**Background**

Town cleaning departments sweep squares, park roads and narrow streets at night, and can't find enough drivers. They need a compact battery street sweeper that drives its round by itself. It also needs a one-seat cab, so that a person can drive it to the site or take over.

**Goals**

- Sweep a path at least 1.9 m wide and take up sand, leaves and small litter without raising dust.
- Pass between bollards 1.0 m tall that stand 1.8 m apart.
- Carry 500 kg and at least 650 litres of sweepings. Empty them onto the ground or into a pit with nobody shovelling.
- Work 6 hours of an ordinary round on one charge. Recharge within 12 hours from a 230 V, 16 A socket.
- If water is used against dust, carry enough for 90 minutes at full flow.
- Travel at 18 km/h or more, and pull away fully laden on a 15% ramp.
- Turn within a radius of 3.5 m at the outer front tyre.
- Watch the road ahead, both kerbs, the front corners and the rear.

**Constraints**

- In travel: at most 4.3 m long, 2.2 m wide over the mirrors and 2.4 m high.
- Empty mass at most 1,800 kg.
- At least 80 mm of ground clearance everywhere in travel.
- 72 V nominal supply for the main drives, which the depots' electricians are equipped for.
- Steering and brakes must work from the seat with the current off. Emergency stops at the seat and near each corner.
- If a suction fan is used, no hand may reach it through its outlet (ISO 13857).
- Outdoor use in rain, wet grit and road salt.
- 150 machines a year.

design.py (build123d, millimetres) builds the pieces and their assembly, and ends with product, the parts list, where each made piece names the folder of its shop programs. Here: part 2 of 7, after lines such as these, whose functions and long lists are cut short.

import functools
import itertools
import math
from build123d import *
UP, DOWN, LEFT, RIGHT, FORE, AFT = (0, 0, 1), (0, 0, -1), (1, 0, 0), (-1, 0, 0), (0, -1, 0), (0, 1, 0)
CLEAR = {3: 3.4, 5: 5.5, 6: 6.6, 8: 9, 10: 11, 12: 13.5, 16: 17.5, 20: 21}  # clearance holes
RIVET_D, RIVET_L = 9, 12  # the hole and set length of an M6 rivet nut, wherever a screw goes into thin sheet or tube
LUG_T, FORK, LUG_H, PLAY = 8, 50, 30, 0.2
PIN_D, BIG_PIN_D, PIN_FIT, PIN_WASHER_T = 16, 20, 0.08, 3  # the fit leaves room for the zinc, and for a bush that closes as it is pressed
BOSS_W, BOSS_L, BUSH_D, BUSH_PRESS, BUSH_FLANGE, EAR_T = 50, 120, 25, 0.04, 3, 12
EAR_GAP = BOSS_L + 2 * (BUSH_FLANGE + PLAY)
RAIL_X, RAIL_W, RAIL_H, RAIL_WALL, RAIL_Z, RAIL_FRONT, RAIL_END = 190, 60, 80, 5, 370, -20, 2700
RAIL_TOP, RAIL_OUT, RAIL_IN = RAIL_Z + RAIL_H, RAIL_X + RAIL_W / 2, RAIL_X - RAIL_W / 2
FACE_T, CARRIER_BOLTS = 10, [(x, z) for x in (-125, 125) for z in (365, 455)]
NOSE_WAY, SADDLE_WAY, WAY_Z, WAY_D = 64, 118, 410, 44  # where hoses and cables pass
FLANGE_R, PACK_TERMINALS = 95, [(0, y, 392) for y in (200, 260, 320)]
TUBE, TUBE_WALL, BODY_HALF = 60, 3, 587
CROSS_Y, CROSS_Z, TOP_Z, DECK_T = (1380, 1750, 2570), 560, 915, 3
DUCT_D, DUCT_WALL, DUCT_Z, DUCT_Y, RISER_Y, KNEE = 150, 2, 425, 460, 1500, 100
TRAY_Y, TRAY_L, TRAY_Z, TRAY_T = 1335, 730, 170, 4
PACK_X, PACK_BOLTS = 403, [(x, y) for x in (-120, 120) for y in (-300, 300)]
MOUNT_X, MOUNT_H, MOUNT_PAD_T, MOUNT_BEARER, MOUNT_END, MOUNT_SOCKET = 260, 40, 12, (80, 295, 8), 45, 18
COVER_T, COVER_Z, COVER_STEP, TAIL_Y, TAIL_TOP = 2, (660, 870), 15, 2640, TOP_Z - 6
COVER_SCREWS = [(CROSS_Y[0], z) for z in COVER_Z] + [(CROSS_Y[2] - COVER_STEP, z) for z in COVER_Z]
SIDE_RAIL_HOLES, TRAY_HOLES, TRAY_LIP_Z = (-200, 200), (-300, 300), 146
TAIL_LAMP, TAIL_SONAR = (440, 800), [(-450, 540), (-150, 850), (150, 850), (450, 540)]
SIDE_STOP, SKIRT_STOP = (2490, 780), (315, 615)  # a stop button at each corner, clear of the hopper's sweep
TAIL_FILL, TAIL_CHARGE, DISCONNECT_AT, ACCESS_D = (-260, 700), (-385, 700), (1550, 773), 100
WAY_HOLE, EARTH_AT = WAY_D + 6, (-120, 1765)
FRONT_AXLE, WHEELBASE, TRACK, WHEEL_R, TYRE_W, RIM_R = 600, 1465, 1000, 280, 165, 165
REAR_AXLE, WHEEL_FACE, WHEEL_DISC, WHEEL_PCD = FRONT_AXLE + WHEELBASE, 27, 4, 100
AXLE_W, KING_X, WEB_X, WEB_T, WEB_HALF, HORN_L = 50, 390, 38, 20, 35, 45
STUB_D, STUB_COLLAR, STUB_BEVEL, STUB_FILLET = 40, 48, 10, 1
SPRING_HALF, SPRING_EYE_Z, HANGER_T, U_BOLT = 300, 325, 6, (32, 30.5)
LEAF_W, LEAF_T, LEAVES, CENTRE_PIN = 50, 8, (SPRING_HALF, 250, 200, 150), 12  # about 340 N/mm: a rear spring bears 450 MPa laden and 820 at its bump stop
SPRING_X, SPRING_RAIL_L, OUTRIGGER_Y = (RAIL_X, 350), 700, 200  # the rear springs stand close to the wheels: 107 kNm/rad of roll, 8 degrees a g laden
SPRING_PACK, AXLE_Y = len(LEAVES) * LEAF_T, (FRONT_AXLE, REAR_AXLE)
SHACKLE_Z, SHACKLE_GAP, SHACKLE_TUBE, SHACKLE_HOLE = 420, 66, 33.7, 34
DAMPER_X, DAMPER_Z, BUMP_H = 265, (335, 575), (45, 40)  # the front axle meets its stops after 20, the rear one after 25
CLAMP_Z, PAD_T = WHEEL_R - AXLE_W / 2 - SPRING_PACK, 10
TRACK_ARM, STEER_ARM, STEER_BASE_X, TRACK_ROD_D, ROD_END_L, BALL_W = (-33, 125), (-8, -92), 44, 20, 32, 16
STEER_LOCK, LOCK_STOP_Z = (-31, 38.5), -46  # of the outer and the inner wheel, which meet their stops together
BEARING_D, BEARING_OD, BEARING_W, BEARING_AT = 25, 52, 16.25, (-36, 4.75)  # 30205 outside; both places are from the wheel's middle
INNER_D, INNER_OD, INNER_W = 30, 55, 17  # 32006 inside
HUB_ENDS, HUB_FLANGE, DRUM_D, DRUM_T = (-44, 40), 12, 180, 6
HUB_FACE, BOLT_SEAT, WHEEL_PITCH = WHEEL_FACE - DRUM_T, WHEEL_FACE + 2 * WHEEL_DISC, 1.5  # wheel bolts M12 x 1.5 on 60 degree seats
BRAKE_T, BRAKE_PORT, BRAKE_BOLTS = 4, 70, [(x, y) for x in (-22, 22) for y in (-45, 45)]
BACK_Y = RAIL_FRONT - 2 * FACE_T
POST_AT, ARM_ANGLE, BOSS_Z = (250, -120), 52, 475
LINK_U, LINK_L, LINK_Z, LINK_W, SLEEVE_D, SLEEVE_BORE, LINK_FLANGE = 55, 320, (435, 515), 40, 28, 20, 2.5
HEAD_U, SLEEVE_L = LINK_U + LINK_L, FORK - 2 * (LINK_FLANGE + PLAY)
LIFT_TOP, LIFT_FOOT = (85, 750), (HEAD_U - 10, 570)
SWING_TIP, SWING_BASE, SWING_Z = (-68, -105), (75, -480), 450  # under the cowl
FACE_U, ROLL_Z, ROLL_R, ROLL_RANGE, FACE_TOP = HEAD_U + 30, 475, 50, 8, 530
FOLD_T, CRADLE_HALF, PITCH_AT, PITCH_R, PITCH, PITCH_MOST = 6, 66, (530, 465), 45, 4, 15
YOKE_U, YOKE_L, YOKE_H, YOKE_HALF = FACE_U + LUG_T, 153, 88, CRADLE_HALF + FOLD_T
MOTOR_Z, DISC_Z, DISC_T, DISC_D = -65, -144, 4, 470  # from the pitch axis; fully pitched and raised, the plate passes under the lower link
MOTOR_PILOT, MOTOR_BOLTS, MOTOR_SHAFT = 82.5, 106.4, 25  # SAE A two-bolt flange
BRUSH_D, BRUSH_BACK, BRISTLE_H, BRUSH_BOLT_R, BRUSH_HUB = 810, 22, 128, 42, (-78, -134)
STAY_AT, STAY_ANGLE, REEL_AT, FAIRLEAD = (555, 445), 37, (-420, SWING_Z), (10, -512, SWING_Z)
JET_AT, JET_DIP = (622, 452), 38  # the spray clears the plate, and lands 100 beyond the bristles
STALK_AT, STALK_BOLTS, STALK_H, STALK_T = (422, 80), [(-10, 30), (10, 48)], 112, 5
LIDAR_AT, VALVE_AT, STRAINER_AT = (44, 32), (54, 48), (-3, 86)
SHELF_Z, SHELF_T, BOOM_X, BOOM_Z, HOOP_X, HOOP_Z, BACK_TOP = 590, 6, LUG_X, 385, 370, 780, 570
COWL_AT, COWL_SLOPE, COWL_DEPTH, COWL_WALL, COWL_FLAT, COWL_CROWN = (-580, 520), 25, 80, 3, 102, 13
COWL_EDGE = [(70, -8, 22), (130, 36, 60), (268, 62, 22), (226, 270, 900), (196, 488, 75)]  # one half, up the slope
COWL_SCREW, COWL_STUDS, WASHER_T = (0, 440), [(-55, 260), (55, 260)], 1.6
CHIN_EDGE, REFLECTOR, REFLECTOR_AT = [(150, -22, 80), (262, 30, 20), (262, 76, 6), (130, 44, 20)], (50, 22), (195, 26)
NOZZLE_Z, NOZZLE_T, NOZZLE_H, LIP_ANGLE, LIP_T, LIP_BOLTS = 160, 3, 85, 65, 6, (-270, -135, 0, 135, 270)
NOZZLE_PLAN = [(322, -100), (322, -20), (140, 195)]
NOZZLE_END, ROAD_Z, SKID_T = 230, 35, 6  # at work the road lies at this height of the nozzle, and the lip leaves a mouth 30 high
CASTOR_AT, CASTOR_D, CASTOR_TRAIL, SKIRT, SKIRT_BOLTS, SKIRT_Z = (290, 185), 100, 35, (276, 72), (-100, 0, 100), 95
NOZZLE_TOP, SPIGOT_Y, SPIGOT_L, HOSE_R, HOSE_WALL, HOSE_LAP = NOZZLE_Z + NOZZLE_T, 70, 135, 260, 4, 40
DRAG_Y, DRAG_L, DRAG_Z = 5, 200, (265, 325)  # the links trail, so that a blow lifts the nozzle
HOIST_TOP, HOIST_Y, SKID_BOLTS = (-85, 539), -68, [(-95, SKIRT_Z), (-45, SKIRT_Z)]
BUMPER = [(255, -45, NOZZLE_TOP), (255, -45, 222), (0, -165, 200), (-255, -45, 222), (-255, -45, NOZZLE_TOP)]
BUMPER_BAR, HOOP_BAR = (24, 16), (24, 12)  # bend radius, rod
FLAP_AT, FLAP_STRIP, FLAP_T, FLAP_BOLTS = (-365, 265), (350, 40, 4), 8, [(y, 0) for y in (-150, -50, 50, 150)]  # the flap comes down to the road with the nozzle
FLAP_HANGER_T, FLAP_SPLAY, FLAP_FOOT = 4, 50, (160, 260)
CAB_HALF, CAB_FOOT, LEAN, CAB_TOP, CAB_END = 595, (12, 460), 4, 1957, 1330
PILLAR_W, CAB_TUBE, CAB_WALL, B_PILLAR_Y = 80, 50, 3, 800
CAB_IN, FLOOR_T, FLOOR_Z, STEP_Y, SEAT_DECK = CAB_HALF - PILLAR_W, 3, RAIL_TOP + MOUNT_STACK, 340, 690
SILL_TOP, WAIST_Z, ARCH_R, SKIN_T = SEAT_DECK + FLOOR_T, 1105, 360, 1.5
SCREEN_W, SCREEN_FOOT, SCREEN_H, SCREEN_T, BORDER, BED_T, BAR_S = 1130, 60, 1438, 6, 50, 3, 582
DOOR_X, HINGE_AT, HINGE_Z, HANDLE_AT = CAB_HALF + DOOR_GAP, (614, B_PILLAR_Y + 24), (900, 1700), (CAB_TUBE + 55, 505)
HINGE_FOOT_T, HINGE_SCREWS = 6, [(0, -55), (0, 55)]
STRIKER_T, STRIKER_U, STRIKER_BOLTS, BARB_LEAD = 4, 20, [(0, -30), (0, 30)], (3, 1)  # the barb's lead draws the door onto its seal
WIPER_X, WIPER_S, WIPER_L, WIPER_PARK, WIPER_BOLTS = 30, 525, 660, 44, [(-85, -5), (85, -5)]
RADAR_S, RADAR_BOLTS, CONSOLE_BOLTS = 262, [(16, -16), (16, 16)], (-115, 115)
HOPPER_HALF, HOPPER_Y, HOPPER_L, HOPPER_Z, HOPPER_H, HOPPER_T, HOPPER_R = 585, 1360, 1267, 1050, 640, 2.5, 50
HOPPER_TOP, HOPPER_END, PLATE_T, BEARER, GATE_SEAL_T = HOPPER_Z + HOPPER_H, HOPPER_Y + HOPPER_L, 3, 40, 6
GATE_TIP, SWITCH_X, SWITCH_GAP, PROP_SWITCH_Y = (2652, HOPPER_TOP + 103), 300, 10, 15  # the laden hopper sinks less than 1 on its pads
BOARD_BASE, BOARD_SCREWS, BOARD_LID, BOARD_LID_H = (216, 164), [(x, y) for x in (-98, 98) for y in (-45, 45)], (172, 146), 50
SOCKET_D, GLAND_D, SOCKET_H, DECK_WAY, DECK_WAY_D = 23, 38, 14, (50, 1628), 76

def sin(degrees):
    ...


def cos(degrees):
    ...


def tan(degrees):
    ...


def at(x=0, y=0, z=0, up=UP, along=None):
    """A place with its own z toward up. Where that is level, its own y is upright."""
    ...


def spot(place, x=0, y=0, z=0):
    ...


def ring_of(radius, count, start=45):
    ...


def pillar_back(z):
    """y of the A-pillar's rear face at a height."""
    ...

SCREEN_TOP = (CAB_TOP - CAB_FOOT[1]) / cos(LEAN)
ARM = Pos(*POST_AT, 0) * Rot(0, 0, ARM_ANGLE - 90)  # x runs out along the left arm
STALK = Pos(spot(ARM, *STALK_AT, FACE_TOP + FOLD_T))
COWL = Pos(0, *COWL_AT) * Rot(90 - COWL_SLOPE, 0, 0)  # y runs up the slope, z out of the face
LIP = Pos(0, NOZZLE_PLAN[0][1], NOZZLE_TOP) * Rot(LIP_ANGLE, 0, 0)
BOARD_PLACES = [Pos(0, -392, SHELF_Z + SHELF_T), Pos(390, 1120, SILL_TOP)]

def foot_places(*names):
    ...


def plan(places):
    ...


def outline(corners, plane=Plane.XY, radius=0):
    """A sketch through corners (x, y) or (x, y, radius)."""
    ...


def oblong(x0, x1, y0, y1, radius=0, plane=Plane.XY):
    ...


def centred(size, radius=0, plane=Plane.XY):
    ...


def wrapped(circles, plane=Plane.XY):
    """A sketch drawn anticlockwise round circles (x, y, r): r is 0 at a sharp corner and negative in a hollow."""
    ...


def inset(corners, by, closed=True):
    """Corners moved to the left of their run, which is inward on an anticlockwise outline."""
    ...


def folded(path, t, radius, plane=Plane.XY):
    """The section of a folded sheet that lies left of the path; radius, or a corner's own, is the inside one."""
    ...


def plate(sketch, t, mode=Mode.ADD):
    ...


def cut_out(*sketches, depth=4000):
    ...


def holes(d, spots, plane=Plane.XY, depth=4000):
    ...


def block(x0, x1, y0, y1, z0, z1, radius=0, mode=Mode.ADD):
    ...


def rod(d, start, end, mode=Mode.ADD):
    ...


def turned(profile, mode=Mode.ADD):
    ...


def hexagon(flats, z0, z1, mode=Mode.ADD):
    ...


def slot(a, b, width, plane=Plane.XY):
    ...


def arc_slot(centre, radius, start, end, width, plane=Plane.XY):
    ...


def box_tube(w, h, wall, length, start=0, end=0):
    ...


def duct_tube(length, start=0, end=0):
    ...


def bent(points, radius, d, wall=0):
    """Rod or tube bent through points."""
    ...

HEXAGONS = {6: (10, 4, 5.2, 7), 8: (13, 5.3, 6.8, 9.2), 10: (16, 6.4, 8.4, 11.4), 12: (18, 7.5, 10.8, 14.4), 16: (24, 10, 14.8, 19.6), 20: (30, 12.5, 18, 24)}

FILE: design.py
def make_side_cover():
    with BuildPart() as p:
        front, end, low, step = CAB_END + 14, CROSS_Y[2] - 1, TRAY_Z - 36, 556
        top = HOPPER_Z - 30  # the hopper comes down clear of a hand
        arch = [(REAR_AXLE - 330, low), (REAR_AXLE - 330, 616, 260), (REAR_AXLE + 330, 616, 260), (REAR_AXLE + 330, 330, 20)]
        plate(outline([(TRAY_Y - TRAY_L / 2, low, 20), *arch, (end, 330), (end, TAIL_TOP), (end - 35, TAIL_TOP, 4), (end - 35, top, 10), (front, top, 10),
                       (front, step, 8), (TRAY_Y - TRAY_L / 2, step, 20)]), COVER_T)
        cut_out(*[slot((1640, z), (1870, z), 10) for z in range(720, 880, 22)])  # cooling air for the inverters and the pump
        cut_out(*[slot((1950, z), (2180, z), 12) for z in range(654, 770, 22)])  # the oil cooler draws through the right cover and blows through the left
        holes(ACCESS_D, [DISCONNECT_AT])  # to the battery's disconnect on the right, to the oil's sight glass on the left
        holes(CLEAR[20], [SIDE_STOP])
        holes(CLEAR[6], cover_screws())
    return p.part


def cover_screws():
    middle = (CROSS_Y[0] + CROSS_Y[2]) / 2
    return COVER_SCREWS + [(middle + s, TOP_Z + TUBE / 2) for s in SIDE_RAIL_HOLES] + [(TRAY_Y + s, TRAY_LIP_Z) for s in TRAY_HOLES]


def make_rear_cover():
    with BuildPart() as p:
        x, y = BODY_HALF + COVER_T, CROSS_Y[2] + 1 - TAIL_Y
        extrude(folded([(x, y), (x, 0), (-x, 0), (-x, y)], COVER_T, 30, Plane.XY.offset(330)), TAIL_TOP - 330)
        cut_out(*[slot((-200, z), (200, z), 10, Plane.XZ) for z in range(520, 780, 26)])
        holes(CLEAR[6], [(CROSS_Y[2] + COVER_STEP - TAIL_Y, z) for z in COVER_Z], Plane.YZ)
        holes(CLEAR[10], [(-TAIL_LAMP[0], TAIL_LAMP[1]), TAIL_LAMP], Plane.XZ)
        holes(CLEAR[20], [*TAIL_SONAR, TAIL_FILL, TAIL_CHARGE], Plane.XZ)
        cut_out(*[oblong(s * (RAIL_IN - 3), s * (RAIL_OUT + 3), 300, RAIL_TOP + 3, 8, Plane.XZ) for s in (-1, 1)])
    return p.part


def make_tail_cap():
    with BuildPart() as p:
        x, y = BODY_HALF + COVER_T, CROSS_Y[2] + TUBE / 2 + 2 - TAIL_Y
        plate(outline([(-x, y), (x, y), (x, 0, 30 + COVER_T), (-x, 0, 30 + COVER_T)]), COVER_T)
    return p.part


def make_access_cap():
    with BuildPart() as p:
        r = ACCESS_D / 2
        turned([(r - 3, -7), (r - 1, -7), (r + 0.4, -COVER_T - 1), (r + 0.4, 0), (r + 5, 0), (r + 5, 3, 2), (0, 3), (0, 0), (r - 3, 0)])
    return p.part


def make_fill_coupling():
    with BuildPart() as p:
        turned([(6, -20), (10, -20), (10, 0), (20, 0), (20, 14), (28, 14), (28, 30, 3), (6, 30)])
    return p.part


def make_charge_inlet():
    with BuildPart() as p:
        turned([(0, -20), (10, -20), (10, 0), (34, 0), (34, 30), (37, 30), (37, 42, 5), (0, 42)])
    return p.part


def make_hose_bush():
    with BuildPart() as p:
        r = (WAY_HOLE + RUBBER_PRESS) / 2
        turned([(WAY_D / 2, -9.5), (r, -9.5), (r, 0), (r + 2.5, 0), (r + 2.5, 2), (WAY_D / 2, 2)])
    return p.part


def make_deck_grommet():
    with BuildPart() as p:
        r, z = DECK_WAY_D / 2, DECK_T / 2
        turned([(r, -z - 2), (r + 7, -z - 2, 1), (r + 7, -z), (r + 4, -z), (r + 4, z), (r + 7, z), (r + 7, z + 2, 1), (r, z + 2)])
    return p.part


def make_earth_stud():
    with BuildPart() as p:
        turned([(0, -2.5), (3.5, -2.5), (3.5, 0), (10, 0), (10, 8), (5, 8), (5, 14), (3, 14), (3, 18), (0, 18)])
    return p.part


def make_battery_pack():
    with BuildPart() as p:
        extrude(centred((340, 700), 15), 360)
        extrude(centred((346, 706), 18, Plane.XY.offset(320)), 12)
        for x, y, z in PACK_TERMINALS:  # keyed touch-proof plugs, which need no tool: plus, minus and the management system
            rod(26, (x, y, 360), (x, y, z + 10))
        holes(10, PACK_BOLTS, depth=50)
    return p.part


def make_cab_mount():
    with BuildPart() as p:
        floor = MOUNT_H - MOUNT_SOCKET
        turned([(0, -12), (5, -12), (5, 0), (35, 0), (35, 4), (29, MOUNT_H / 2, 30), (35, MOUNT_H - 4), (35, MOUNT_H), (5, MOUNT_H), (5, floor), (0, floor)])
    return p.part


REST_H = HOPPER_Z - BEARER - TOP_Z - TUBE


def make_hopper_rest():
    with BuildPart() as p:
        turned([(0, -14), (3, -14), (3, 0), (25, 0), (25, REST_H, 2), (0, REST_H)])
    return p.part


def make_hopper_switch():
    with BuildPart() as p:
        block(-15, 15, -15, 15, 0, REST_H - SWITCH_GAP, 3)
        rod(6, (0, 0, 0), (0, 0, -14))
    return p.part


# Axles and wheels


def make_leaf_spring():
    """The bolts clamp the steel sleeves of its eyes, and the rubber round them twists."""
    with BuildPart() as p:
        seat, rise, flat = -AXLE_W / 2, SPRING_EYE_Z - WHEEL_R, 110
        slope = (rise - 10 - seat) / (SPRING_HALF - flat)
        for k, reach in enumerate(LEAVES, 1):
            tip = seat + slope * (reach - flat)
            plate(folded([(reach, tip), (flat, seat), (-flat, seat), (-reach, tip)], k * LEAF_T, 180, Plane.YZ), LEAF_W)
        rod(CENTRE_PIN, (0, 0, seat + 6), (0, 0, seat - SPRING_PACK - 8))
        for y, sleeve in ((-SPRING_HALF, RAIL_W - PLAY), (SPRING_HALF, SHACKLE_GAP)):
            rod(36, (-LEAF_W / 2, y, rise), (LEAF_W / 2, y, rise))
            rod(18, (-sleeve / 2, y, rise), (sleeve / 2, y, rise))
        holes(12.2, [(-SPRING_HALF, rise), (SPRING_HALF, rise)], Plane.YZ)
    return p.part


def make_spring_bolt():
    with BuildPart() as p:
        hexagon(HEXAGONS[12][0], 0, HEXAGONS[12][1])
        turned([(0, -100), (5, -100), (6, -99), (6, 0), (0, 0)])
    return p.part


def make_damper():
    with BuildPart() as p:
        length, half = DAMPER_Z[1] - DAMPER_Z[0], (AXLE_W - PLAY) / 2
        turned([(0, 10), (10, 10), (19, 24), (19, 130), (22, 130), (22, length - 26), (10, length - 10), (0, length - 10)])
        for z in (0, length):
            rod(34, (0, -16, z), (0, 16, z))
            rod(18, (0, -half, z), (0, half, z))
        holes(12.2, [(0, 0), (0, length)], Plane.XZ)
    return p.part


def damper_lug(plane=Plane.XY):
    """It stands on the side of an axle; the origin is on the axle's middle line."""
    high = DAMPER_Z[0] - WHEEL_R
    plate(wrapped([(-24, -10, 0), (24, -10, 0), (0, high, 18)], plane), HANGER_T)
    holes(12.3, [(0, high)], plane, 2 * HANGER_T)


def make_damper_lug():
    with BuildPart() as p:
        damper_lug()
    return p.part


def make_u_bolt():
    with BuildPart() as p:
        y, top, tip = U_BOLT[1], AXLE_W / 2 + 5, CLAMP_Z - WHEEL_R - PAD_T - 16
        bent([(0, -y, tip), (0, -y, top), (0, y, top), (0, y, tip)], 12, 10)
    return p.part


def make_spring_clamp():
    with BuildPart() as p:
        plate(centred((96, 92), 10), PAD_T)
        holes(CLEAR[10], [(i * U_BOLT[0], j * U_BOLT[1]) for i in (-1, 1) for j in (-1, 1)])
        holes(CENTRE_PIN + 0.5, [(0, 0)])
    return p.part


def make_axle_beam():
    with BuildPart() as p:
        box_tube(AXLE_W, AXLE_W, 8, 2 * KING_X - BOSS_W)
        holes(CENTRE_PIN + 0.5, [(0, KING_X - BOSS_W / 2 + x) for x in (-RAIL_X, RAIL_X)], Plane.XZ.offset(AXLE_W / 2), 20)
    return p.part


def make_axle_lug():
    with BuildPart() as p:
        plate(wrapped([(0, 0, 20), (35, -STEER_ARM[1] + 8, 0), (-35, -STEER_ARM[1] + 8, 0)]), LUG_T)
        holes(PIN_D, [(0, 0)])
    return p.part


def make_lock_stop():
    """A horseshoe round the axle's boss: at each full lock an edge of the knuckle's web lies flat on one of its horns."""
    with BuildPart() as p:
        tip, gap = WEB_X + WEB_T - 4, BOSS_W / 2 + PLAY
        horn = [(tip, WEB_HALF + 20, 6), (tip, WEB_HALF, 1), (WEB_X - 4, WEB_HALF, 2)]
        front, rear = [[(x * cos(lock) - s * y * sin(lock), x * sin(lock) + s * y * cos(lock), r) for x, y, r in horn] for s, lock in zip((-1, 1), STEER_LOCK)]
        plate(outline([(-45, -40, 10), *front, (20, -gap), (-BOSS_W / 2, -gap), (-BOSS_W / 2, gap), (20, gap), *rear[::-1], (-45, 40, 10)]), EAR_T)
    return p.part


def make_knuckle_web():
    with BuildPart() as p:
        plate(centred((2 * WEB_HALF, EAR_GAP)), WEB_T)
        holes(STUB_D + 0.4, [(0, 0)])
        holes(8, BRAKE_BOLTS)
    return p.part


def make_knuckle_ear():
    with BuildPart() as p:
        plate(wrapped([(0, 0, 26), (WEB_X + WEB_T, -WEB_HALF, 0), (WEB_X + WEB_T, WEB_HALF, 0)]), EAR_T)
        holes(BIG_PIN_D, [(0, 0)])
        rod(6, (0, 0, 0), (-40, 0, 0), Mode.SUBTRACT)  # a set screw makes the kingpin turn in its bushes
    return p.part


def make_steering_arm():
    with BuildPart() as p:
        plate(wrapped([(0, 0, 26), (WEB_X + WEB_T, -WEB_HALF, 0), (WEB_X + WEB_T, WEB_HALF, 0), (35, 75, -25), (*TRACK_ARM, 18)]), EAR_T)
        holes(BIG_PIN_D, [(0, 0)])
        holes(12, [TRACK_ARM])
    return p.part


def make_steering_horn():
    """Carries the left knuckle's web forward between the two steering lugs."""
    with BuildPart() as p:
        plate(centred((HORN_L, FORK)), WEB_T)
    return p.part


def make_steering_lug():
    with BuildPart() as p:
        plate(wrapped([(*STEER_ARM, 20), (WEB_X + WEB_T, -WEB_HALF - HORN_L, 0), (WEB_X + WEB_T, -WEB_HALF, 0), (WEB_X - 14, -WEB_HALF, 0)]), LUG_T)
        holes(PIN_D, [STEER_ARM])
    return p.part


STUB_ROOT = KING_X + WEB_X - TRACK / 2
STUB_NUT = BEARING_AT[1] + BEARING_W
STUB_THREAD, SPLIT_PIN_Z, STUB_TIP = STUB_NUT + 18, STUB_NUT + 22, STUB_NUT + 28  # a castle nut sets the bearings' play, and a split pin locks it


def make_stub_axle():
    """Of quenched and tempered bar. Its bevelled root and the web's bore make a groove that is welded full and ground flush."""
    with BuildPart() as p:
        collar, r, inner, seat, tip = STUB_ROOT + WEB_T, STUB_D / 2, INNER_D / 2, BEARING_D / 2, STUB_TIP
        turned([(0, STUB_ROOT), (r - STUB_BEVEL, STUB_ROOT), (r, STUB_ROOT + STUB_BEVEL), (r, collar), (STUB_COLLAR / 2, collar), (STUB_COLLAR / 2, collar + 6),
                (r, collar + 6, STUB_FILLET), (r, BEARING_AT[0] - 1), (r - 0.5, BEARING_AT[0]), (inner, BEARING_AT[0], STUB_FILLET), (inner, BEARING_AT[0] + INNER_W + 2), (seat, 0),
                (seat, STUB_NUT - 2.5), (seat - 0.5, STUB_NUT - 2), (9, STUB_NUT - 2), (9, STUB_NUT + 1), (10, STUB_NUT + 2),
                (10, STUB_THREAD), (8.5, STUB_THREAD + 1.5), (8.5, tip - 1), (7.5, tip), (0, tip)])
        holes(4, [(0, SPLIT_PIN_Z)], Plane.XZ)
    return p.part


def make_castle_nut():
    with BuildPart() as p:
        hexagon(HEXAGONS[20][0], 0, 16)
        rod(28, (0, 0, 16), (0, 0, 22))
        holes(20, [(0, 0)])
        with Locations((0, 0, 20)), PolarLocations(0, 3, 30):
            Box(40, 4.5, 8, mode=Mode.SUBTRACT)
    return p.part


def make_split_pin():
    with BuildPart() as p:  # its eye and its spread legs are drawn round
        turned([(0, -20), (1.85, -20), (2.4, -17), (1.85, -14.2), (1.85, 14.2), (2.9, 16), (2.9, 20, 2), (0, 20)])
    return p.part


def make_front_brake():
    """The back plate with its shoes and wheel cylinder; the stub axle's collar centres it."""
    with BuildPart() as p:
        r, bore = DRUM_D / 2, STUB_COLLAR / 2 + 0.1
        turned([(bore, 0), (r + 14, 0), (r + 14, 12), (r + 11, 12), (r + 11, BRAKE_T), (r - 8, BRAKE_T), (r - 8, 10), (r - 0.5, 10), (r - 0.5, 45), (r - 20, 45), (r - 20, BRAKE_T), (bore, BRAKE_T)])
        rod(18, (BRAKE_PORT, 0, 0), (BRAKE_PORT, 0, -12))
        holes(CLEAR[8], BRAKE_BOLTS)
    return p.part


def make_front_drum():
    with BuildPart() as p:
        r = DRUM_D / 2
        turned([(30.1, HUB_FACE), (r, HUB_FACE, 12), (r, HUB_ENDS[0]), (r + 8, HUB_ENDS[0]), (r + 8, WHEEL_FACE, 18), (30.1, WHEEL_FACE)])
        holes(CLEAR[12], ring_of(WHEEL_PCD / 2, 4))
    return p.part


SEAT_CONE = [(6, -5 / tan(30)), (11, 0)]


def make_wheel_bolt():
    with BuildPart() as p:
        turned([(0, -30), (5, -30), (6, -29), *SEAT_CONE, (11, 2), (0, 2)])
        hexagon(17, 2, 16)
    return p.part


CUP_PRESS, RUBBER_PRESS = 0.08, 0.3  # on the diameter: the cups turn with the hub


def make_wheel_hub():
    with BuildPart() as p:
        (inner, outer), back, shoulder = HUB_ENDS, HUB_FACE - HUB_FLANGE, BEARING_AT[0] + INNER_W
        big, seat = (INNER_OD - CUP_PRESS) / 2, (BEARING_OD - CUP_PRESS) / 2
        turned([(big + 0.5, inner), (34, inner), (35, inner + 1), (35, back), (64, back), (64, HUB_FACE), (30, HUB_FACE), (30, outer - 1), (29, outer), (seat + 0.5, outer),
                (seat, outer - 0.5), (seat, BEARING_AT[1]), (23, BEARING_AT[1]), (23, shoulder), (big, shoulder), (big, inner + 0.5)])
        holes(12, ring_of(WHEEL_PCD / 2, 4))
    return p.part


def make_bearing_cone():
    with BuildPart() as p:
        turned([(BEARING_D / 2, 0), (23, 0), (19, BEARING_W), (BEARING_D / 2, BEARING_W)])  # with its rollers
    return p.part


def make_bearing_cup():
    with BuildPart() as p:
        turned([(23.03, 0), (BEARING_OD / 2, 0), (BEARING_OD / 2, BEARING_W), (19.03, BEARING_W)])
    return p.part


def make_inner_cone():
    with BuildPart() as p:
        r, chamfer = INNER_D / 2, STUB_FILLET + PLAY
        turned([(r, chamfer), (r + chamfer, 0), (25, 0), (21, INNER_W), (r, INNER_W)])  # with its rollers
    return p.part


def make_inner_cup():
    with BuildPart() as p:
        turned([(25.03, 0), (INNER_OD / 2, 0), (INNER_OD / 2, INNER_W), (21.03, INNER_W)])
    return p.part


def make_hub_seal():
    with BuildPart() as p:
        r = (INNER_OD + RUBBER_PRESS) / 2
        turned([(STUB_D / 2, 0), (r, 0), (r, 7), (STUB_D / 2, 7)])
    return p.part


def make_hub_cap():
    with BuildPart() as p:
        r = (BEARING_OD + RUBBER_PRESS) / 2
        turned([(r - 2.5, -8), (r, -8), (r, 0), (r + 2, 0), (r + 2, 2), (r, 2), (r, 14, 6), (0, 14), (0, 11.5), (r - 2.5, 11.5, 3.5)])
    return p.part


def make_track_rod():
    with BuildPart() as p:
        half = KING_X + TRACK_ARM[0] - ROD_END_L
        Cylinder(TRACK_ROD_D / 2, 2 * half)
        for end in (-half, half):
            holes(12, [(0, 0)], Plane.XY.offset(end), 56)
    return p.part


def make_rod_end():
    with BuildPart() as p:
        Cylinder(16, 12)
        Cylinder(10, BALL_W)
        rod(12, (-10, 0, 0), (-ROD_END_L - 22, 0, 0))
        holes(12.05, [(0, 0)])
    return p.part


def make_rim():
    with BuildPart() as p:
        r, face = RIM_R, WHEEL_FACE + WHEEL_DISC
        turned([(r + 16, -62), (r + 16, -57), (r, -57), (r, 57), (r + 16, 57), (r + 16, 62), (r - 4, 62), (r - 8, 30), (120, 46, 30), (75, face), (30.1, face), (30.1, WHEEL_FACE),
                (76, WHEEL_FACE), (120, 42, 30), (r - 8, 26), (r - 4, -62)])
        (small, low), (big, _) = SEAT_CONE
        for x, y in ring_of(WHEEL_PCD / 2, 4):
            rod(32, (x, y, face), (x, y, BOLT_SEAT))
            with Locations((x, y, BOLT_SEAT + low / 2)):
                Cone(small, big, -low, mode=Mode.SUBTRACT)
        holes(14, ring_of(WHEEL_PCD / 2, 4))
        holes(26, ring_of(118, 8, 22.5))
    return p.part


def make_tyre():
    with BuildPart() as p:
        w = TYRE_W / 2
        grooves = [(WHEEL_R - deep, z + dz) for z in (-32, 0, 32) for deep, dz in ((0, -4), (7, -3), (7, 3), (0, 4))]
        turned([(RIM_R, -57), (RIM_R + 17, -57), (215, -w, 50), (WHEEL_R, 8 - w, 26), *grooves, (WHEEL_R, w - 8, 26), (215, w, 50), (RIM_R + 17, 57), (RIM_R, 57)])
    return p.part


TRACTION_AT = (195, 10)


def make_transaxle():
    with BuildPart() as p:
        extrude(wrapped([(0, 0, 105), (*TRACTION_AT, 95)], Plane.YZ.offset(-135)), 105)
        rod(130, (-30, 0, 0), (40, 0, 0))
        rod(48, (-440, 0, 0), (440, 0, 0))
        for s in (-1, 1):
            extrude(centred((AXLE_W, AXLE_W), 9, Plane.YZ.offset(s * (SPRING_X[1] + DAMPER_X) / 2)), 85, both=True)
            holes(CENTRE_PIN + 0.5, [(s * SPRING_X[1], 0)], Plane.XY.offset(-AXLE_W / 2), 16)
            for y in (-1, 1):
                damper_lug(Plane(at(s * DAMPER_X, y * (AXLE_W + HANGER_T) / 2, 0, FORE)))
            rod(216, (s * 438, 0, 0), (s * 450, 0, 0))
            rod(30.1, (s * 360, 0, 0), (s * 450, 0, 0), Mode.SUBTRACT)
    return p.part


def make_traction_motor():
    with BuildPart() as p:
        turned([(0, 0), (90, 0), (90, 14), *[(r, z + dz) for z in range(14, 140, 14) for r, dz in ((80, 0), (80, 8), (88, 8), (88, 14))], (70, 140), (70, 180, 8), (0, 180)])
        block(-35, 35, 70, 112, 30, 110, 5)
    return p.part


def make_brake_drum():
    with BuildPart() as p:
        turned([(0, -140), (15, -140), (15, -49.8), (106, -49.8), (106, 6, 8), (66, 6), (66, WHEEL_FACE), (30, WHEEL_FACE), (30, 42, 4), (0, 42)])
        holes(12, ring_of(WHEEL_PCD / 2, 4), Plane.XY.offset(WHEEL_FACE), 52)
    return p.part


# Brush carrier


def make_back_plate():
    with BuildPart() as p:
        half = [(300, 340, 12), (300, 470, 30), (HOOP_X + 16, 520, 12), (HOOP_X + 16, BACK_TOP, 6)]
        plate(outline(half + [(-c[0], *c[1:]) for c in half[::-1]]), FACE_T)
        holes(CLEAR[12], CARRIER_BOLTS)
        holes(WAY_HOLE, [(-NOSE_WAY, WAY_Z), (NOSE_WAY, WAY_Z)])
    return p.part


def make_carrier_ear():
    with BuildPart() as p:
        plate(wrapped([(0, 0, 28), (40, BACK_Y - POST_AT[1], 0), (-40, BACK_Y - POST_AT[1], 0)]), EAR_T)
        holes(BIG_PIN_D, [(0, 0)])
        rod(6, (0, 0, 0), (0, -40, 0), Mode.SUBTRACT)  # for the kingpin's set screw
    return p.part


def make_boom_plate():
    with BuildPart() as p:
        nose, low, high = SWING_BASE[1] - 22, SWING_Z - FORK / 2, SWING_Z + FORK / 2
        plate(outline([(BACK_Y, BOOM_Z), (BACK_Y, BACK_TOP), (-70, SHELF_Z), (-400, SHELF_Z), (-440, high, 10), (nose, high), (nose, low), (-452, low), (-452, BOOM_Z)]), LUG_T)
        cut_out(oblong(-370, -150, 430, 545, 25))
        holes(PIN_D, [HOIST_TOP])
        holes(CLEAR[8], [REEL_AT])
    return p.part


def make_swing_anchor():
    with BuildPart() as p:
        plate(slot((-SWING_BASE[0], 0), (SWING_BASE[0], 0), 44), LUG_T)
        holes(PIN_D, [(-SWING_BASE[0], 0), (SWING_BASE[0], 0)])
    return p.part


HOOP = [(x, 0, z) for x, z in ((-HOOP_X, 0), (-HOOP_X, HOOP_Z - BACK_TOP), (HOOP_X, HOOP_Z - BACK_TOP), (HOOP_X, 0))]


def make_hose_hoop():
    with BuildPart() as p:
        bent(HOOP, *HOOP_BAR)
    return p.part


SHELF_FACE = COWL * Pos(0, 0, -COWL_WALL - WASHER_T)


def make_valve_shelf():
    with BuildPart() as p:
        low, top = spot(SHELF_FACE), spot(SHELF_FACE, 0, COWL_SCREW[1] + 18)
        knee = low.Y + (SHELF_Z - low.Z) * tan(COWL_SLOPE)
        plate(folded([(top.Y, top.Z - SHELF_Z), (knee, 0), (-150, 0)], SHELF_T, SHELF_T, Plane.YZ), 160)
        block(-134, 134, -478, -150, 0, SHELF_T, 10)
        holes(6, plan(foot_places("Front valves") + [BOARD_PLACES[0] * Pos(*s) for s in BOARD_SCREWS]), depth=20)
        face = Plane(Pos(0, 0, -SHELF_Z) * SHELF_FACE)
        holes(6, [COWL_SCREW], face, 20)
        holes(CLEAR[6], COWL_STUDS, face, 20)
    return p.part

def cowl_body(wall=0, below=0):
    """The cowl's outside, or with wall the room in it, drawn on below its rim: drafted sides under a face of three facets."""
    edge, draft = COWL_EDGE + [(-c[0], *c[1:]) for c in COWL_EDGE[::-1]], 5
    rims = [outline(inset(edge, wall + (z + COWL_DEPTH / 2) * tan(draft)), Plane.XY.offset(z)).outer_wire() for z in (-COWL_DEPTH - below, 5)]
    fall = (300 - COWL_FLAT) * tan(COWL_CROWN)
    crown = inset([(300, -200), (300, -fall), (COWL_FLAT, 0, 60), (-COWL_FLAT, 0, 60), (-300, -fall), (-300, -200)], wall)
    body = (Solid.make_loft(rims, ruled=True) & Solid.extrude(outline(crown, Plane.XZ.offset(50)), (0, 600, 0))).solid()
    face = [f for f in body.faces() if f.normal_at().Z > 0.8]
    return body.fillet(9 - wall, [e for f in face for e in f.edges() if sum(e in g.edges() for g in face) == 1])


def make_cowl():
    with BuildPart() as p:
        add(cowl_body())
        add(cowl_body(COWL_WALL, below=1), mode=Mode.SUBTRACT)
        holes(CLEAR[6], [COWL_SCREW])
    return p.part


def make_cowl_chin():
    with BuildPart() as p:
        plate(outline(CHIN_EDGE + [(-c[0], *c[1:]) for c in CHIN_EDGE[::-1]]), COWL_WALL)
    return p.part


def make_reflector():
    with BuildPart() as p:
        extrude(centred(REFLECTOR, 4), 4)
    return p.part


def make_cowl_stud():
    with BuildPart() as p:
        turned([(0, 0), (16, 0), (16, WASHER_T), (3, WASHER_T), (3, 16), (0, 16)])
    return p.part


def make_stay_reel():
    """Both stays meet in its fairlead over the flap. A stay's span runs from 200 to 525: the reel winds in its slack up to 460,
    and its drawbar spring brakes the last 9 degrees of the outward swing with up to 260 N. The drums are"""
    with BuildPart() as p:
        x, reach = FAIRLEAD[0], FAIRLEAD[1] - REEL_AT[0]
        rod(60, (-FORK / 2, 0, 0), (FORK / 2, 0, 0))
        block(-x, x, reach - 10, 0, -x, x, 4)
        holes(8.2, [(0, 0)], Plane.YZ)
    return p.part


# Brush arms


def make_mast_cheek():
    with BuildPart() as p:
        back, foot, neck = -BOSS_W / 2, BOSS_Z - BOSS_L / 2, BOSS_Z + BOSS_L / 2 - 3
        plate(wrapped([(back, foot + 1, 0), (LINK_U, LINK_Z[0], 21), (95, 540, 20), (*LIFT_TOP, 22), (42, neck, 0), (back, neck, 0)]), LUG_T)
        holes(PIN_D, [*[(LINK_U, z) for z in LINK_Z], LIFT_TOP])
    return p.part


def make_swing_lever():
    with BuildPart() as p:
        back, side = -BOSS_W / 2, FORK / 2 + LUG_T
        plate(wrapped([(*SWING_TIP, 20), (10, -side, 0), (back, -side, 0), (back, 18, 0), (back - 22, 18, 0)]), LUG_T)
        holes(PIN_D, [SWING_TIP])
    return p.part


def make_arm_link():
    with BuildPart() as p:
        box_tube(LINK_W, LINK_W, TUBE_WALL, LINK_L + LINK_W)
        holes(SLEEVE_D, [(0, LINK_W / 2), (0, LINK_W / 2 + LINK_L)], Plane.XZ)
    return p.part


def make_link_sleeve():
    with BuildPart() as p:
        r, z = SLEEVE_D / 2 - 0.1, SLEEVE_L / 2
        turned([(SLEEVE_BORE / 2, -z), (r - 0.4, -z), (r, 0.4 - z), (r, z - 0.4), (r - 0.4, z), (SLEEVE_BORE / 2, z)])
    return p.part


def make_head_cheek():
    with BuildPart() as p:
        plate(wrapped([(HEAD_U, LINK_Z[0], 22), (FACE_U, LINK_Z[0] - 15, 0), (FACE_U, FACE_TOP + 12, 0), (*LIFT_FOOT, 20)]), LUG_T)
        holes(PIN_D, [*[(HEAD_U, z) for z in LINK_Z], LIFT_FOOT])
    return p.part


def make_head_plate():
    with BuildPart() as p:
        plate(oblong(-72, 72, -55, FACE_TOP - ROLL_Z, 8), LUG_T)
        holes(12.2, [(0, 0)])
        cut_out(*[arc_slot((0, 0), ROLL_R, a - ROLL_RANGE, a + ROLL_RANGE, 10.2) for a in (0, 180)])
    return p.part


def stalk_bolts():
    """Where the stalk's screws stand, in the arm's frame."""
    return [ARM.inverse() * STALK * Pos(*s) for s in STALK_BOLTS]


def make_stalk_pad():
    with BuildPart() as p:
        side = FORK / 2 + LUG_T
        plate(outline([(HEAD_U, side), (FACE_U + 30, side), (FACE_U + 42, 128, 12), (HEAD_U, 138, 12)]), FOLD_T)
        holes(6, plan(stalk_bolts()))
    return p.part


def make_yoke_plate():
    with BuildPart() as p:
        plate(centred((2 * YOKE_HALF, YOKE_H), 0, Plane.YZ.offset(FOLD_T / 2)), FOLD_T)
        holes(12, [(0, 0)], Plane.YZ)
        holes(10.2, [(-ROLL_R, 0), (ROLL_R, 0)], Plane.YZ)
    return p.part


def make_yoke_cheek():
    with BuildPart() as p:
        root, tip, low, high = YOKE_U + FOLD_T, YOKE_U + YOKE_L, ROLL_Z - YOKE_H / 2, ROLL_Z + YOKE_H / 2
        plate(outline([(root, low), (tip, low, 4), (tip, high, 4), (root, high)]), FOLD_T)
        cut_out(arc_slot(PITCH_AT, PITCH_R, 180 - PITCH_MOST, 180, 10.2))
        holes(12.2, [PITCH_AT])
        holes(6, [STAY_AT])
    return p.part


def make_jet_guard():
    with BuildPart() as p:
        u, z = JET_AT
        plate(outline([(538, 488), (u - 16, 488), (u - 16, z - 16, 10), (u + 16, z - 16, 10), (u + 16, 488), (690, 488, 6), (690, 575, 6), (560, 575, 6), (560, 530, 10), (538, 519)]), FOLD_T)
        cut_out(oblong(574, 677, 502, 562, 4))
        holes(10, [(u, z)])
    return p.part


def make_water_jet():
    with BuildPart() as p:
        rod(10, (0, 0, -12), (0, 0, 0))
        hexagon(17, 0, 9)
        rod(14, (0, 0, 9), (0, 0, 52))
        rod(16, (0, 10, 42), (0, -22, 42))
    return p.part


def make_motor_cradle():
    with BuildPart() as p:
        floor = MOTOR_Z - FOLD_T
        plate(folded([(-CRADLE_HALF, 30), (-CRADLE_HALF, floor), (CRADLE_HALF, floor), (CRADLE_HALF, 30)], FOLD_T, 1.25 * FOLD_T, Plane.YZ), 144)
        plate(outline([(-72, floor), (72, floor), (72, -48), (22, 26, 16), (-66, 26, 16), (-72, -48)], Plane.XZ), 200, Mode.INTERSECT)
        holes(MOTOR_PILOT + 0.3, [(0, 0)])
        holes(CLEAR[12], [(-MOTOR_BOLTS / 2, 0), (MOTOR_BOLTS / 2, 0)])
        holes(12, [(0, 0)], Plane.XZ)
        holes(10.2, [(-PITCH_R, 0)], Plane.XZ)
    return p.part


def make_brush_motor():
    with BuildPart() as p:
        extrude(wrapped([(-MOTOR_BOLTS / 2, 0, 13), (0, 0, 46), (MOTOR_BOLTS / 2, 0, 13), (0, 0, 46)]), 14)
        turned([(0, -FOLD_T), (MOTOR_PILOT / 2, -FOLD_T), (MOTOR_PILOT / 2, 14), (40, 14), (40, 104), (42, 104), (42, 112), (46, 112), (46, 132), (45, 133), (46, 134), (46, 160, 3), (0, 160)])
        block(-44, -20, -30, 30, 62, 102, 4)  # the two G1/2 ports
        with Locations(Pos(0, 0, 162)), PolarLocations(32, 6):
            Cylinder(6, 6)
        holes(CLEAR[12], [(-MOTOR_BOLTS / 2, 0), (MOTOR_BOLTS / 2, 0)], depth=40)
        holes(30.1, [(0, 0)], depth=80)
    return p.part


KEY, KEY_L, KEYWAY, KEYWAY_W, END_WASHER_T = (8, 7), 32, 3.3, 8.06, 4  # DIN 6885: 4 deep in the shaft; 3.3 deep and 8 D10 wide in the hub


def keyed_shaft(d, shoulder, tip, top):
    turned([(0, tip + 22), (4, tip + 22), (4, tip), (d / 2, tip), (d / 2, shoulder), (15, shoulder), (15, top), (0, top)])
    block(d / 2 - 4, d, -KEY[0] / 2, KEY[0] / 2, tip + 4, tip + 4 + KEY_L, mode=Mode.SUBTRACT)


def make_brush_shaft():
    with BuildPart() as p:
        keyed_shaft(MOTOR_SHAFT, BRUSH_HUB[0] - MOTOR_Z, BRUSH_HUB[1] + 1 - MOTOR_Z, 39.8)
    return p.part


def make_shaft_key():
    with BuildPart() as p:
        block(-4, KEY[1] - 4, -KEY[0] / 2, KEY[0] / 2, 4, 4 + KEY_L)
    return p.part


def make_end_washer():
    with BuildPart() as p:
        Cylinder(19, END_WASHER_T)
        holes(CLEAR[8], [(0, 0)])
    return p.part


def keyway(d):
    cut_out(oblong(0, d / 2 + KEYWAY, -KEYWAY_W / 2, KEYWAY_W / 2))


def make_brush_hub():
    with BuildPart() as p:
        (top, seat), end, r = BRUSH_HUB, DISC_Z - 10, MOTOR_SHAFT / 2
        recess = [(r, seat + 0.5), (r + 0.5, seat), (20, seat), (20, end)]  # takes the end washer
        turned([*recess, (24.5, end), (25, end + 0.5), (25, DISC_Z), (54, DISC_Z), (54, DISC_Z + 12), (25, DISC_Z + 12), (25, top - 1), (24, top), (r, top)])
        keyway(MOTOR_SHAFT)
        holes(8, ring_of(BRUSH_BOLT_R, 4))
    return p.part


def make_brush_plate():
    with BuildPart() as p:
        Cylinder(DISC_D / 2, DISC_T)
        holes(50.3, [(0, 0)])
        holes(CLEAR[8], ring_of(BRUSH_BOLT_R, 4))
    return p.part


def make_disc_brush():
    with BuildPart() as p:
        r = DISC_D / 2 - 4
        turned([(25.2, 0), (r, 0), (r, -BRUSH_BACK, 4), (25.2, -BRUSH_BACK)])
        holes(CLEAR[8], ring_of(BRUSH_BOLT_R, 4))
        tufts = []
        for row, count in enumerate((72, 48, 36)):
            root, tip = Vector(r - 22 - 26 * row, 0, -BRUSH_BACK / 2), Vector(BRUSH_D / 2 - 5 - 52 * row, 0, -BRUSH_BACK - BRISTLE_H)
            tuft = Solid.make_cone(7, 8 + 5 * row, (tip - root).length, Plane(root, z_dir=tip - root))
            tufts += [tuft.rotate(Axis.Z, (k + row / 3) * 360 / count) for k in range(count)]
        add(tufts)
    return p.part


STAY_WAY = Vector(-cos(STAY_ANGLE), 0, sin(STAY_ANGLE))
STAY_END = Vector(0, 0, 6) + STAY_WAY * 178


def make_stay_spring():
    with BuildPart() as p:
        coils = [(r, z + dz) for z in range(30, 150, 8) for r, dz in ((12, 0), (16, 2), (16, 6))]
        with BuildPart(mode=Mode.PRIVATE) as spring:
            turned([(0, 12), (5, 12), (5, 30), *coils, (12, 150), (6, 152), (6, 160), (14, 162), (14, 174), (6, 178), (0, 178)])
            rod(6, (-30, 0, 168), (30, 0, 168))  # the rope clamp's bolt and nuts
            for x in (-24, 18):
                extrude(outline(ring_of(6, 6, 0), Plane(at(x, 0, 168, LEFT))), 6)
        add(at(0, 0, 6, STAY_WAY) * spring.part)
        plate(outline([(-22, 0), (11, 0), (11, 4), (-11, 4), (-11, 16), (-22, 16)], Plane.XZ), 18)
        holes(CLEAR[6], [(0, 0)])
    return p.part


def sensor_stalk():
    t, top = STALK_T, STALK_H
    plate(folded([(62, top), (0, top), (0, 0), (62, 0)], t, 1.5 * t, Plane.YZ), 240)
    plate(outline([(-22, 0), (22, 0), (22, 30, 8), (76, 30, 10), (76, 66, 6), (40, 66, 6), (30, 92, 6), (76, 92), (76, top), (-30, top), (-30, 66, 6), (-22, 58, 6)], Plane.XZ), 200, Mode.INTERSECT)
    extrude(wrapped([(94, 84, 19), (77, 99, 0), (60, 99, 0), (60, 93, 0)], Plane.XZ), -t)
    holes(22, [(94, 84)], Plane.XZ)  # leads the hoses
    holes(CLEAR[6], [VALVE_AT, STRAINER_AT], Plane.XZ)
    holes(CLEAR[6], STALK_BOLTS, depth=20)
    holes(CLEAR[8], [LIDAR_AT], Plane.XY.offset(top), 20)


def make_left_stalk():
    with BuildPart() as p:
        sensor_stalk()
    return p.part


def make_right_stalk():
    with BuildPart() as p:
        sensor_stalk()
        mirror(about=Plane.YZ, mode=Mode.REPLACE)
    return p.part


def make_kerb_lidar():
    with BuildPart() as p:
        turned([(0, -16), (4, -16), (4, 0), (58, 0, 4), (58, 9), (56, 10), (56, 17), (58, 18), (58, 28, 7), (0, 28)])
    return p.part


def make_water_valve():
    with BuildPart() as p:
        turned([(0, 14), (3, 14), (3, 0), (30, 0), (30, 36, 8), (10, 36), (10, 41), (0, 41)])
    return p.part


def make_water_strainer():
    with BuildPart() as p:
        block(-12, 12, -12, 12, 0, 20, 3)
        rod(30, (14, 0, 22), (-62, 0, 22))
        rod(18, (-62, 0, 22), (-80, 0, 22))
        holes(6, [(0, 0)], depth=28)
    return p.part


# Nozzle


def make_nozzle_top():
    with BuildPart() as p:
        x, front = NOZZLE_PLAN[0]
        plate(folded([(NOZZLE_END, 0), (front, 0), (front - 48 * cos(LIP_ANGLE), -48 * sin(LIP_ANGLE))], NOZZLE_T, NOZZLE_T, Plane.YZ), 2 * x)
        plate(outline([(x, front - 50), (x, NOZZLE_END, 30), (-x, NOZZLE_END, 30), (-x, front - 50)]), 200, Mode.INTERSECT)
        bore = DUCT_D / 2 - DUCT_WALL - 1
        cut_out(slot((0, SPIGOT_Y - 28), (0, SPIGOT_Y + 28), 2 * bore - 12))
        holes(CLEAR[8], [BUMPER[0][:2], BUMPER[-1][:2]], depth=20)
        holes(CLEAR[12], [CASTOR_AT, (-CASTOR_AT[0], CASTOR_AT[1])])
        holes(CLEAR[6], [(x, -30) for x in LIP_BOLTS], Plane(Pos(0, 0, -NOZZLE_TOP) * LIP), 10)
    return p.part


WALL_CORNERS = [Vector(s * x, y, SKIRT_Z) for s in (1, -1) for x, y in NOZZLE_PLAN[1:][::s]]
SKIRTS = [at(*(a + b) / 2, (b - a).cross(Vector(UP))) for a, b in zip(WALL_CORNERS, WALL_CORNERS[1:])]


def make_nozzle_wall():
    with BuildPart() as p:
        (x, front), shoulder, tail = NOZZLE_PLAN
        half = [(x, front - 40), shoulder, tail]
        extrude(folded(half + [(-a, b) for a, b in half[::-1]], NOZZLE_T, NOZZLE_T), -NOZZLE_H)
        cut_out(outline([(front + 4, 0), (front + 4 - NOZZLE_H / tan(LIP_ANGLE), -NOZZLE_H), (front - 80, -NOZZLE_H), (front - 80, 0)], Plane.YZ))
        holes(CLEAR[6], [(y, z - NOZZLE_Z) for y, z in SKID_BOLTS], Plane.YZ)
        for skirt in SKIRTS:
            holes(CLEAR[6], [(x, 0) for x in SKIRT_BOLTS], Plane(Pos(0, 0, -NOZZLE_Z) * skirt), 10)
    return p.part


def make_nozzle_spigot():
    with BuildPart() as p:
        duct_tube(SPIGOT_L, -45, 0)
    return p.part


def make_nozzle_post():
    with BuildPart() as p:
        plate(wrapped([(-165, NOZZLE_TOP, 0), (20, NOZZLE_TOP, 0), (0, DRAG_Z[1], 18), (-165, NOZZLE_TOP + 10, 0)]), LUG_T)
        holes(PIN_D, [(0, z) for z in DRAG_Z])
    return p.part


def make_nozzle_link():
    with BuildPart() as p:
        plate(slot((0, 0), (DRAG_L, 0), 36), LUG_T)
        holes(SLEEVE_BORE, [(0, 0), (DRAG_L, 0)])
    return p.part


def make_nozzle_lip():
    with BuildPart() as p:
        plate(outline([(-325, -12, 4), (-325, -108, 20), (325, -108, 20), (325, -12, 4)]), LIP_T)
        holes(CLEAR[6], [(x, -30) for x in LIP_BOLTS])
    return p.part


def make_lip_strip():
    with BuildPart() as p:
        plate(centred((600, 24), 4), NOZZLE_T)
        holes(CLEAR[6], [(x, 0) for x in LIP_BOLTS])
    return p.part


def make_nozzle_skid():
    """It runs 5 above the road, and takes the knocks of kerbs and covers."""
    with BuildPart() as p:
        foot, top = ROAD_Z + 5, SKIRT_Z + 15
        plate(outline([(-118, top, 4), (-128, top - 22, 4), (-128, foot + 16, 4), (-108, foot, 10), (-24, foot, 6), (-24, top, 4)]), SKID_T)
        holes(CLEAR[6], SKID_BOLTS)
    return p.part


def make_nozzle_skirt():
    with BuildPart() as p:
        foot = ROAD_Z + 3 - SKIRT_Z
        plate(oblong(-SKIRT[0] / 2, SKIRT[0] / 2, foot, foot + SKIRT[1], 4), LIP_T)
        holes(CLEAR[6], [(x, 0) for x in SKIRT_BOLTS])
    return p.part


def make_skirt_strip():
    with BuildPart() as p:
        plate(centred((SKIRT[0] - 16, 24), 4), NOZZLE_T)
        holes(CLEAR[6], [(x, 0) for x in SKIRT_BOLTS])
    return p.part


CASTOR_AXLE = (CASTOR_TRAIL, ROAD_Z + CASTOR_D / 2 - NOZZLE_Z)


def make_castor_head():
    with BuildPart() as p:
        turned([(0, -26), (16, -26), (16, -22.1), (10, -22.1), (10, -8), (30, -8), (30, 0, 2), (6, 0), (6, 22), (0, 22)])
    return p.part


def make_castor_fork():
    with BuildPart() as p:
        plate(wrapped([(-24, -12, 0), (*CASTOR_AXLE, 12), (26, -12, 0)], Plane.YZ), 44)
        cut_out(oblong(-19, 19, -120, -22, 0, Plane.XZ))
        rod(66, (0, 0, -22), (0, 0, -8.1))
        holes(20.1, [(0, 0)], depth=50)
        rod(12, (-24, *CASTOR_AXLE), (24, *CASTOR_AXLE))
    return p.part


def make_castor_wheel():
    with BuildPart() as p:
        r = CASTOR_D / 2
        turned([(6.05, -18.8), (16, -18.8), (16, -16), (r, -16, 6), (r, 16, 6), (16, 16), (16, 18.8), (6.05, 18.8)])
    return p.part


def make_nozzle_bumper():
    with BuildPart() as p:
        bent(BUMPER, *BUMPER_BAR)
        holes(8, [BUMPER[0][:2], BUMPER[-1][:2]], Plane.XY.offset(NOZZLE_TOP), 36)
    return p.part


def flap_hanger():
    """One leg of a wishbone that reaches forward from the nozzle's top, over its bumper"""
    (y, z), (length, high, t), (toe, heel) = FLAP_AT, FLAP_STRIP, FLAP_FOOT
    knee, leg = Vector(FLAP_T / 2 + t, y + length / 2), Vector(sin(FLAP_SPLAY), cos(FLAP_SPLAY))
    low, top, side = z - high / 2, z + high / 2, Plane(knee, leg, leg.cross(Vector(UP)))
    path = [tuple(knee + leg * high)[:2], (knee.X, knee.Y), (knee.X, y + FLAP_BOLTS[2][0] - high / 2)]
    extrude(folded(path, FLAP_HANGER_T, FLAP_HANGER_T, Plane.XY.offset(low)), high)
    extrude(outline([(high, low), (toe, low - 20, 12), (toe, NOZZLE_TOP), (heel, NOZZLE_TOP), (heel, NOZZLE_TOP + 20), (toe, top, 30), (high, top)], side), FLAP_HANGER_T)
    holes(CLEAR[8], [(y + s, z) for s, _ in FLAP_BOLTS[2:]], Plane.YZ)


def make_flap_hanger():
    with BuildPart() as p:
        flap_hanger()
    return p.part


def make_right_flap_hanger():
    with BuildPart() as p:
        flap_hanger()
        mirror(about=Plane.YZ, mode=Mode.REPLACE)
    return p.part


def make_flap_strip():
    with BuildPart() as p:
        plate(centred(FLAP_STRIP, 10), FLAP_STRIP[2])
        holes(CLEAR[8], FLAP_BOLTS)
    return p.part


def make_centre_flap():
    with BuildPart() as p:
        half, top, foot = FLAP_STRIP[0] / 2, FLAP_STRIP[1] / 2, ROAD_Z + 1 - FLAP_AT[1]
        plate(outline([(-half, top, 10), (-half, foot, 70), (half, foot, 20), (half, top, 10)]), FLAP_T)
        holes(CLEAR[8], FLAP_BOLTS)
    return p.part


SPIGOT = at(0, SPIGOT_Y, NOZZLE_TOP, (0, 1, 1), RIGHT)


def make_suction_hose():
    with BuildPart() as p:
        start = spot(SPIGOT, 0, 0, SPIGOT_L)
        bent([start, (0, start.Y + DUCT_Z - start.Z, DUCT_Z), (0, DUCT_Y, DUCT_Z)], HOSE_R, DUCT_D + 2 * HOSE_WALL, HOSE_WALL)
    return p.part


def make_hose_cuff():
    with BuildPart() as p:
        Cylinder(DUCT_D / 2 + HOSE_WALL, HOSE_LAP)
        holes(DUCT_D - 0.6, [(0, 0)])  # stretched over its pipe
    return p.part


def make_hose_clamp():
    with BuildPart() as p:
        r = DUCT_D / 2 + HOSE_WALL
        turned([(r, -8), (r + 0.8, -8), (r + 0.8, 8), (r, 8)])
        block(r + 0.5, r + 12, -14, 14, -8, 8, 2)
    return p.part


# Cab


def make_front_pillar():
    with BuildPart() as p:
        box_tube(PILLAR_W, CAB_TUBE, CAB_WALL, SCREEN_TOP + CAB_TUBE / 2 * tan(LEAN), 0, LEAN)
        holes(RIVET_D, [(y - CAB_TUBE / 2, RADAR_S + s) for y, s in RADAR_BOLTS], Plane.YZ)
        holes(RIVET_D, [(0, HANDLE_AT[1] + s) for _, s in STRIKER_BOLTS], Plane.XZ.offset(-CAB_TUBE / 2), 10)
    return p.part


def make_door_pillar():
    with BuildPart() as p:
        box_tube(CAB_TUBE, PILLAR_W, CAB_WALL, CAB_TOP - CAB_TUBE - SILL_TOP)
        holes(RIVET_D, [(HINGE_AT[1] - B_PILLAR_Y - PILLAR_W / 2, z + s - SILL_TOP) for z in HINGE_Z for _, s in HINGE_SCREWS], Plane.YZ.offset(CAB_TUBE / 2), 10)
    return p.part


def make_rear_pillar():
    with BuildPart() as p:
        box_tube(PILLAR_W, CAB_TUBE, CAB_WALL, CAB_TOP - SILL_TOP + CAB_TUBE)
    return p.part


def make_front_sill():
    with BuildPart() as p:
        box_tube(CAB_TUBE, 100, CAB_WALL, 2 * CAB_IN)
    return p.part


def make_header():
    with BuildPart() as p:
        box_tube(CAB_TUBE, CAB_TUBE, CAB_WALL, 2 * CAB_IN)
        holes(RIVET_D, [(0, CAB_IN + x) for x in CONSOLE_BOLTS], Plane.XZ.offset(CAB_TUBE / 2), 10)
    return p.part


def make_cab_tie():
    with BuildPart() as p:
        box_tube(CAB_TUBE, CAB_TUBE, CAB_WALL, 2 * CAB_IN)
    return p.part


def side_tube(top):
    box_tube(CAB_TUBE, CAB_TUBE, CAB_WALL, CAB_END - CAB_TUBE - pillar_back(top - CAB_TUBE / 2), LEAN, 0)


def make_seat_bearer():
    with BuildPart() as p:
        box_tube(CAB_TUBE, CAB_TUBE, CAB_WALL, 2 * (CAB_HALF - CAB_TUBE))  # from sill to sill
    return p.part


def make_side_sill():
    with BuildPart() as p:
        side_tube(SILL_TOP)
    return p.part


def make_roof_rail():
    with BuildPart() as p:
        side_tube(CAB_TOP)
    return p.part


def make_screen_bar():
    with BuildPart() as p:
        box_tube(20, 20, 2, 2 * CAB_IN)
    return p.part


def make_wiper_plate():
    with BuildPart() as p:
        top = BAR_S - 10 - WIPER_S
        plate(outline([(-110, top), (-110, -35, 12), (110, -35, 12), (110, top)]), FOLD_T)
        holes(22, [(-WIPER_X, 0), (WIPER_X, 0)])
        holes(6, WIPER_BOLTS)
    return p.part
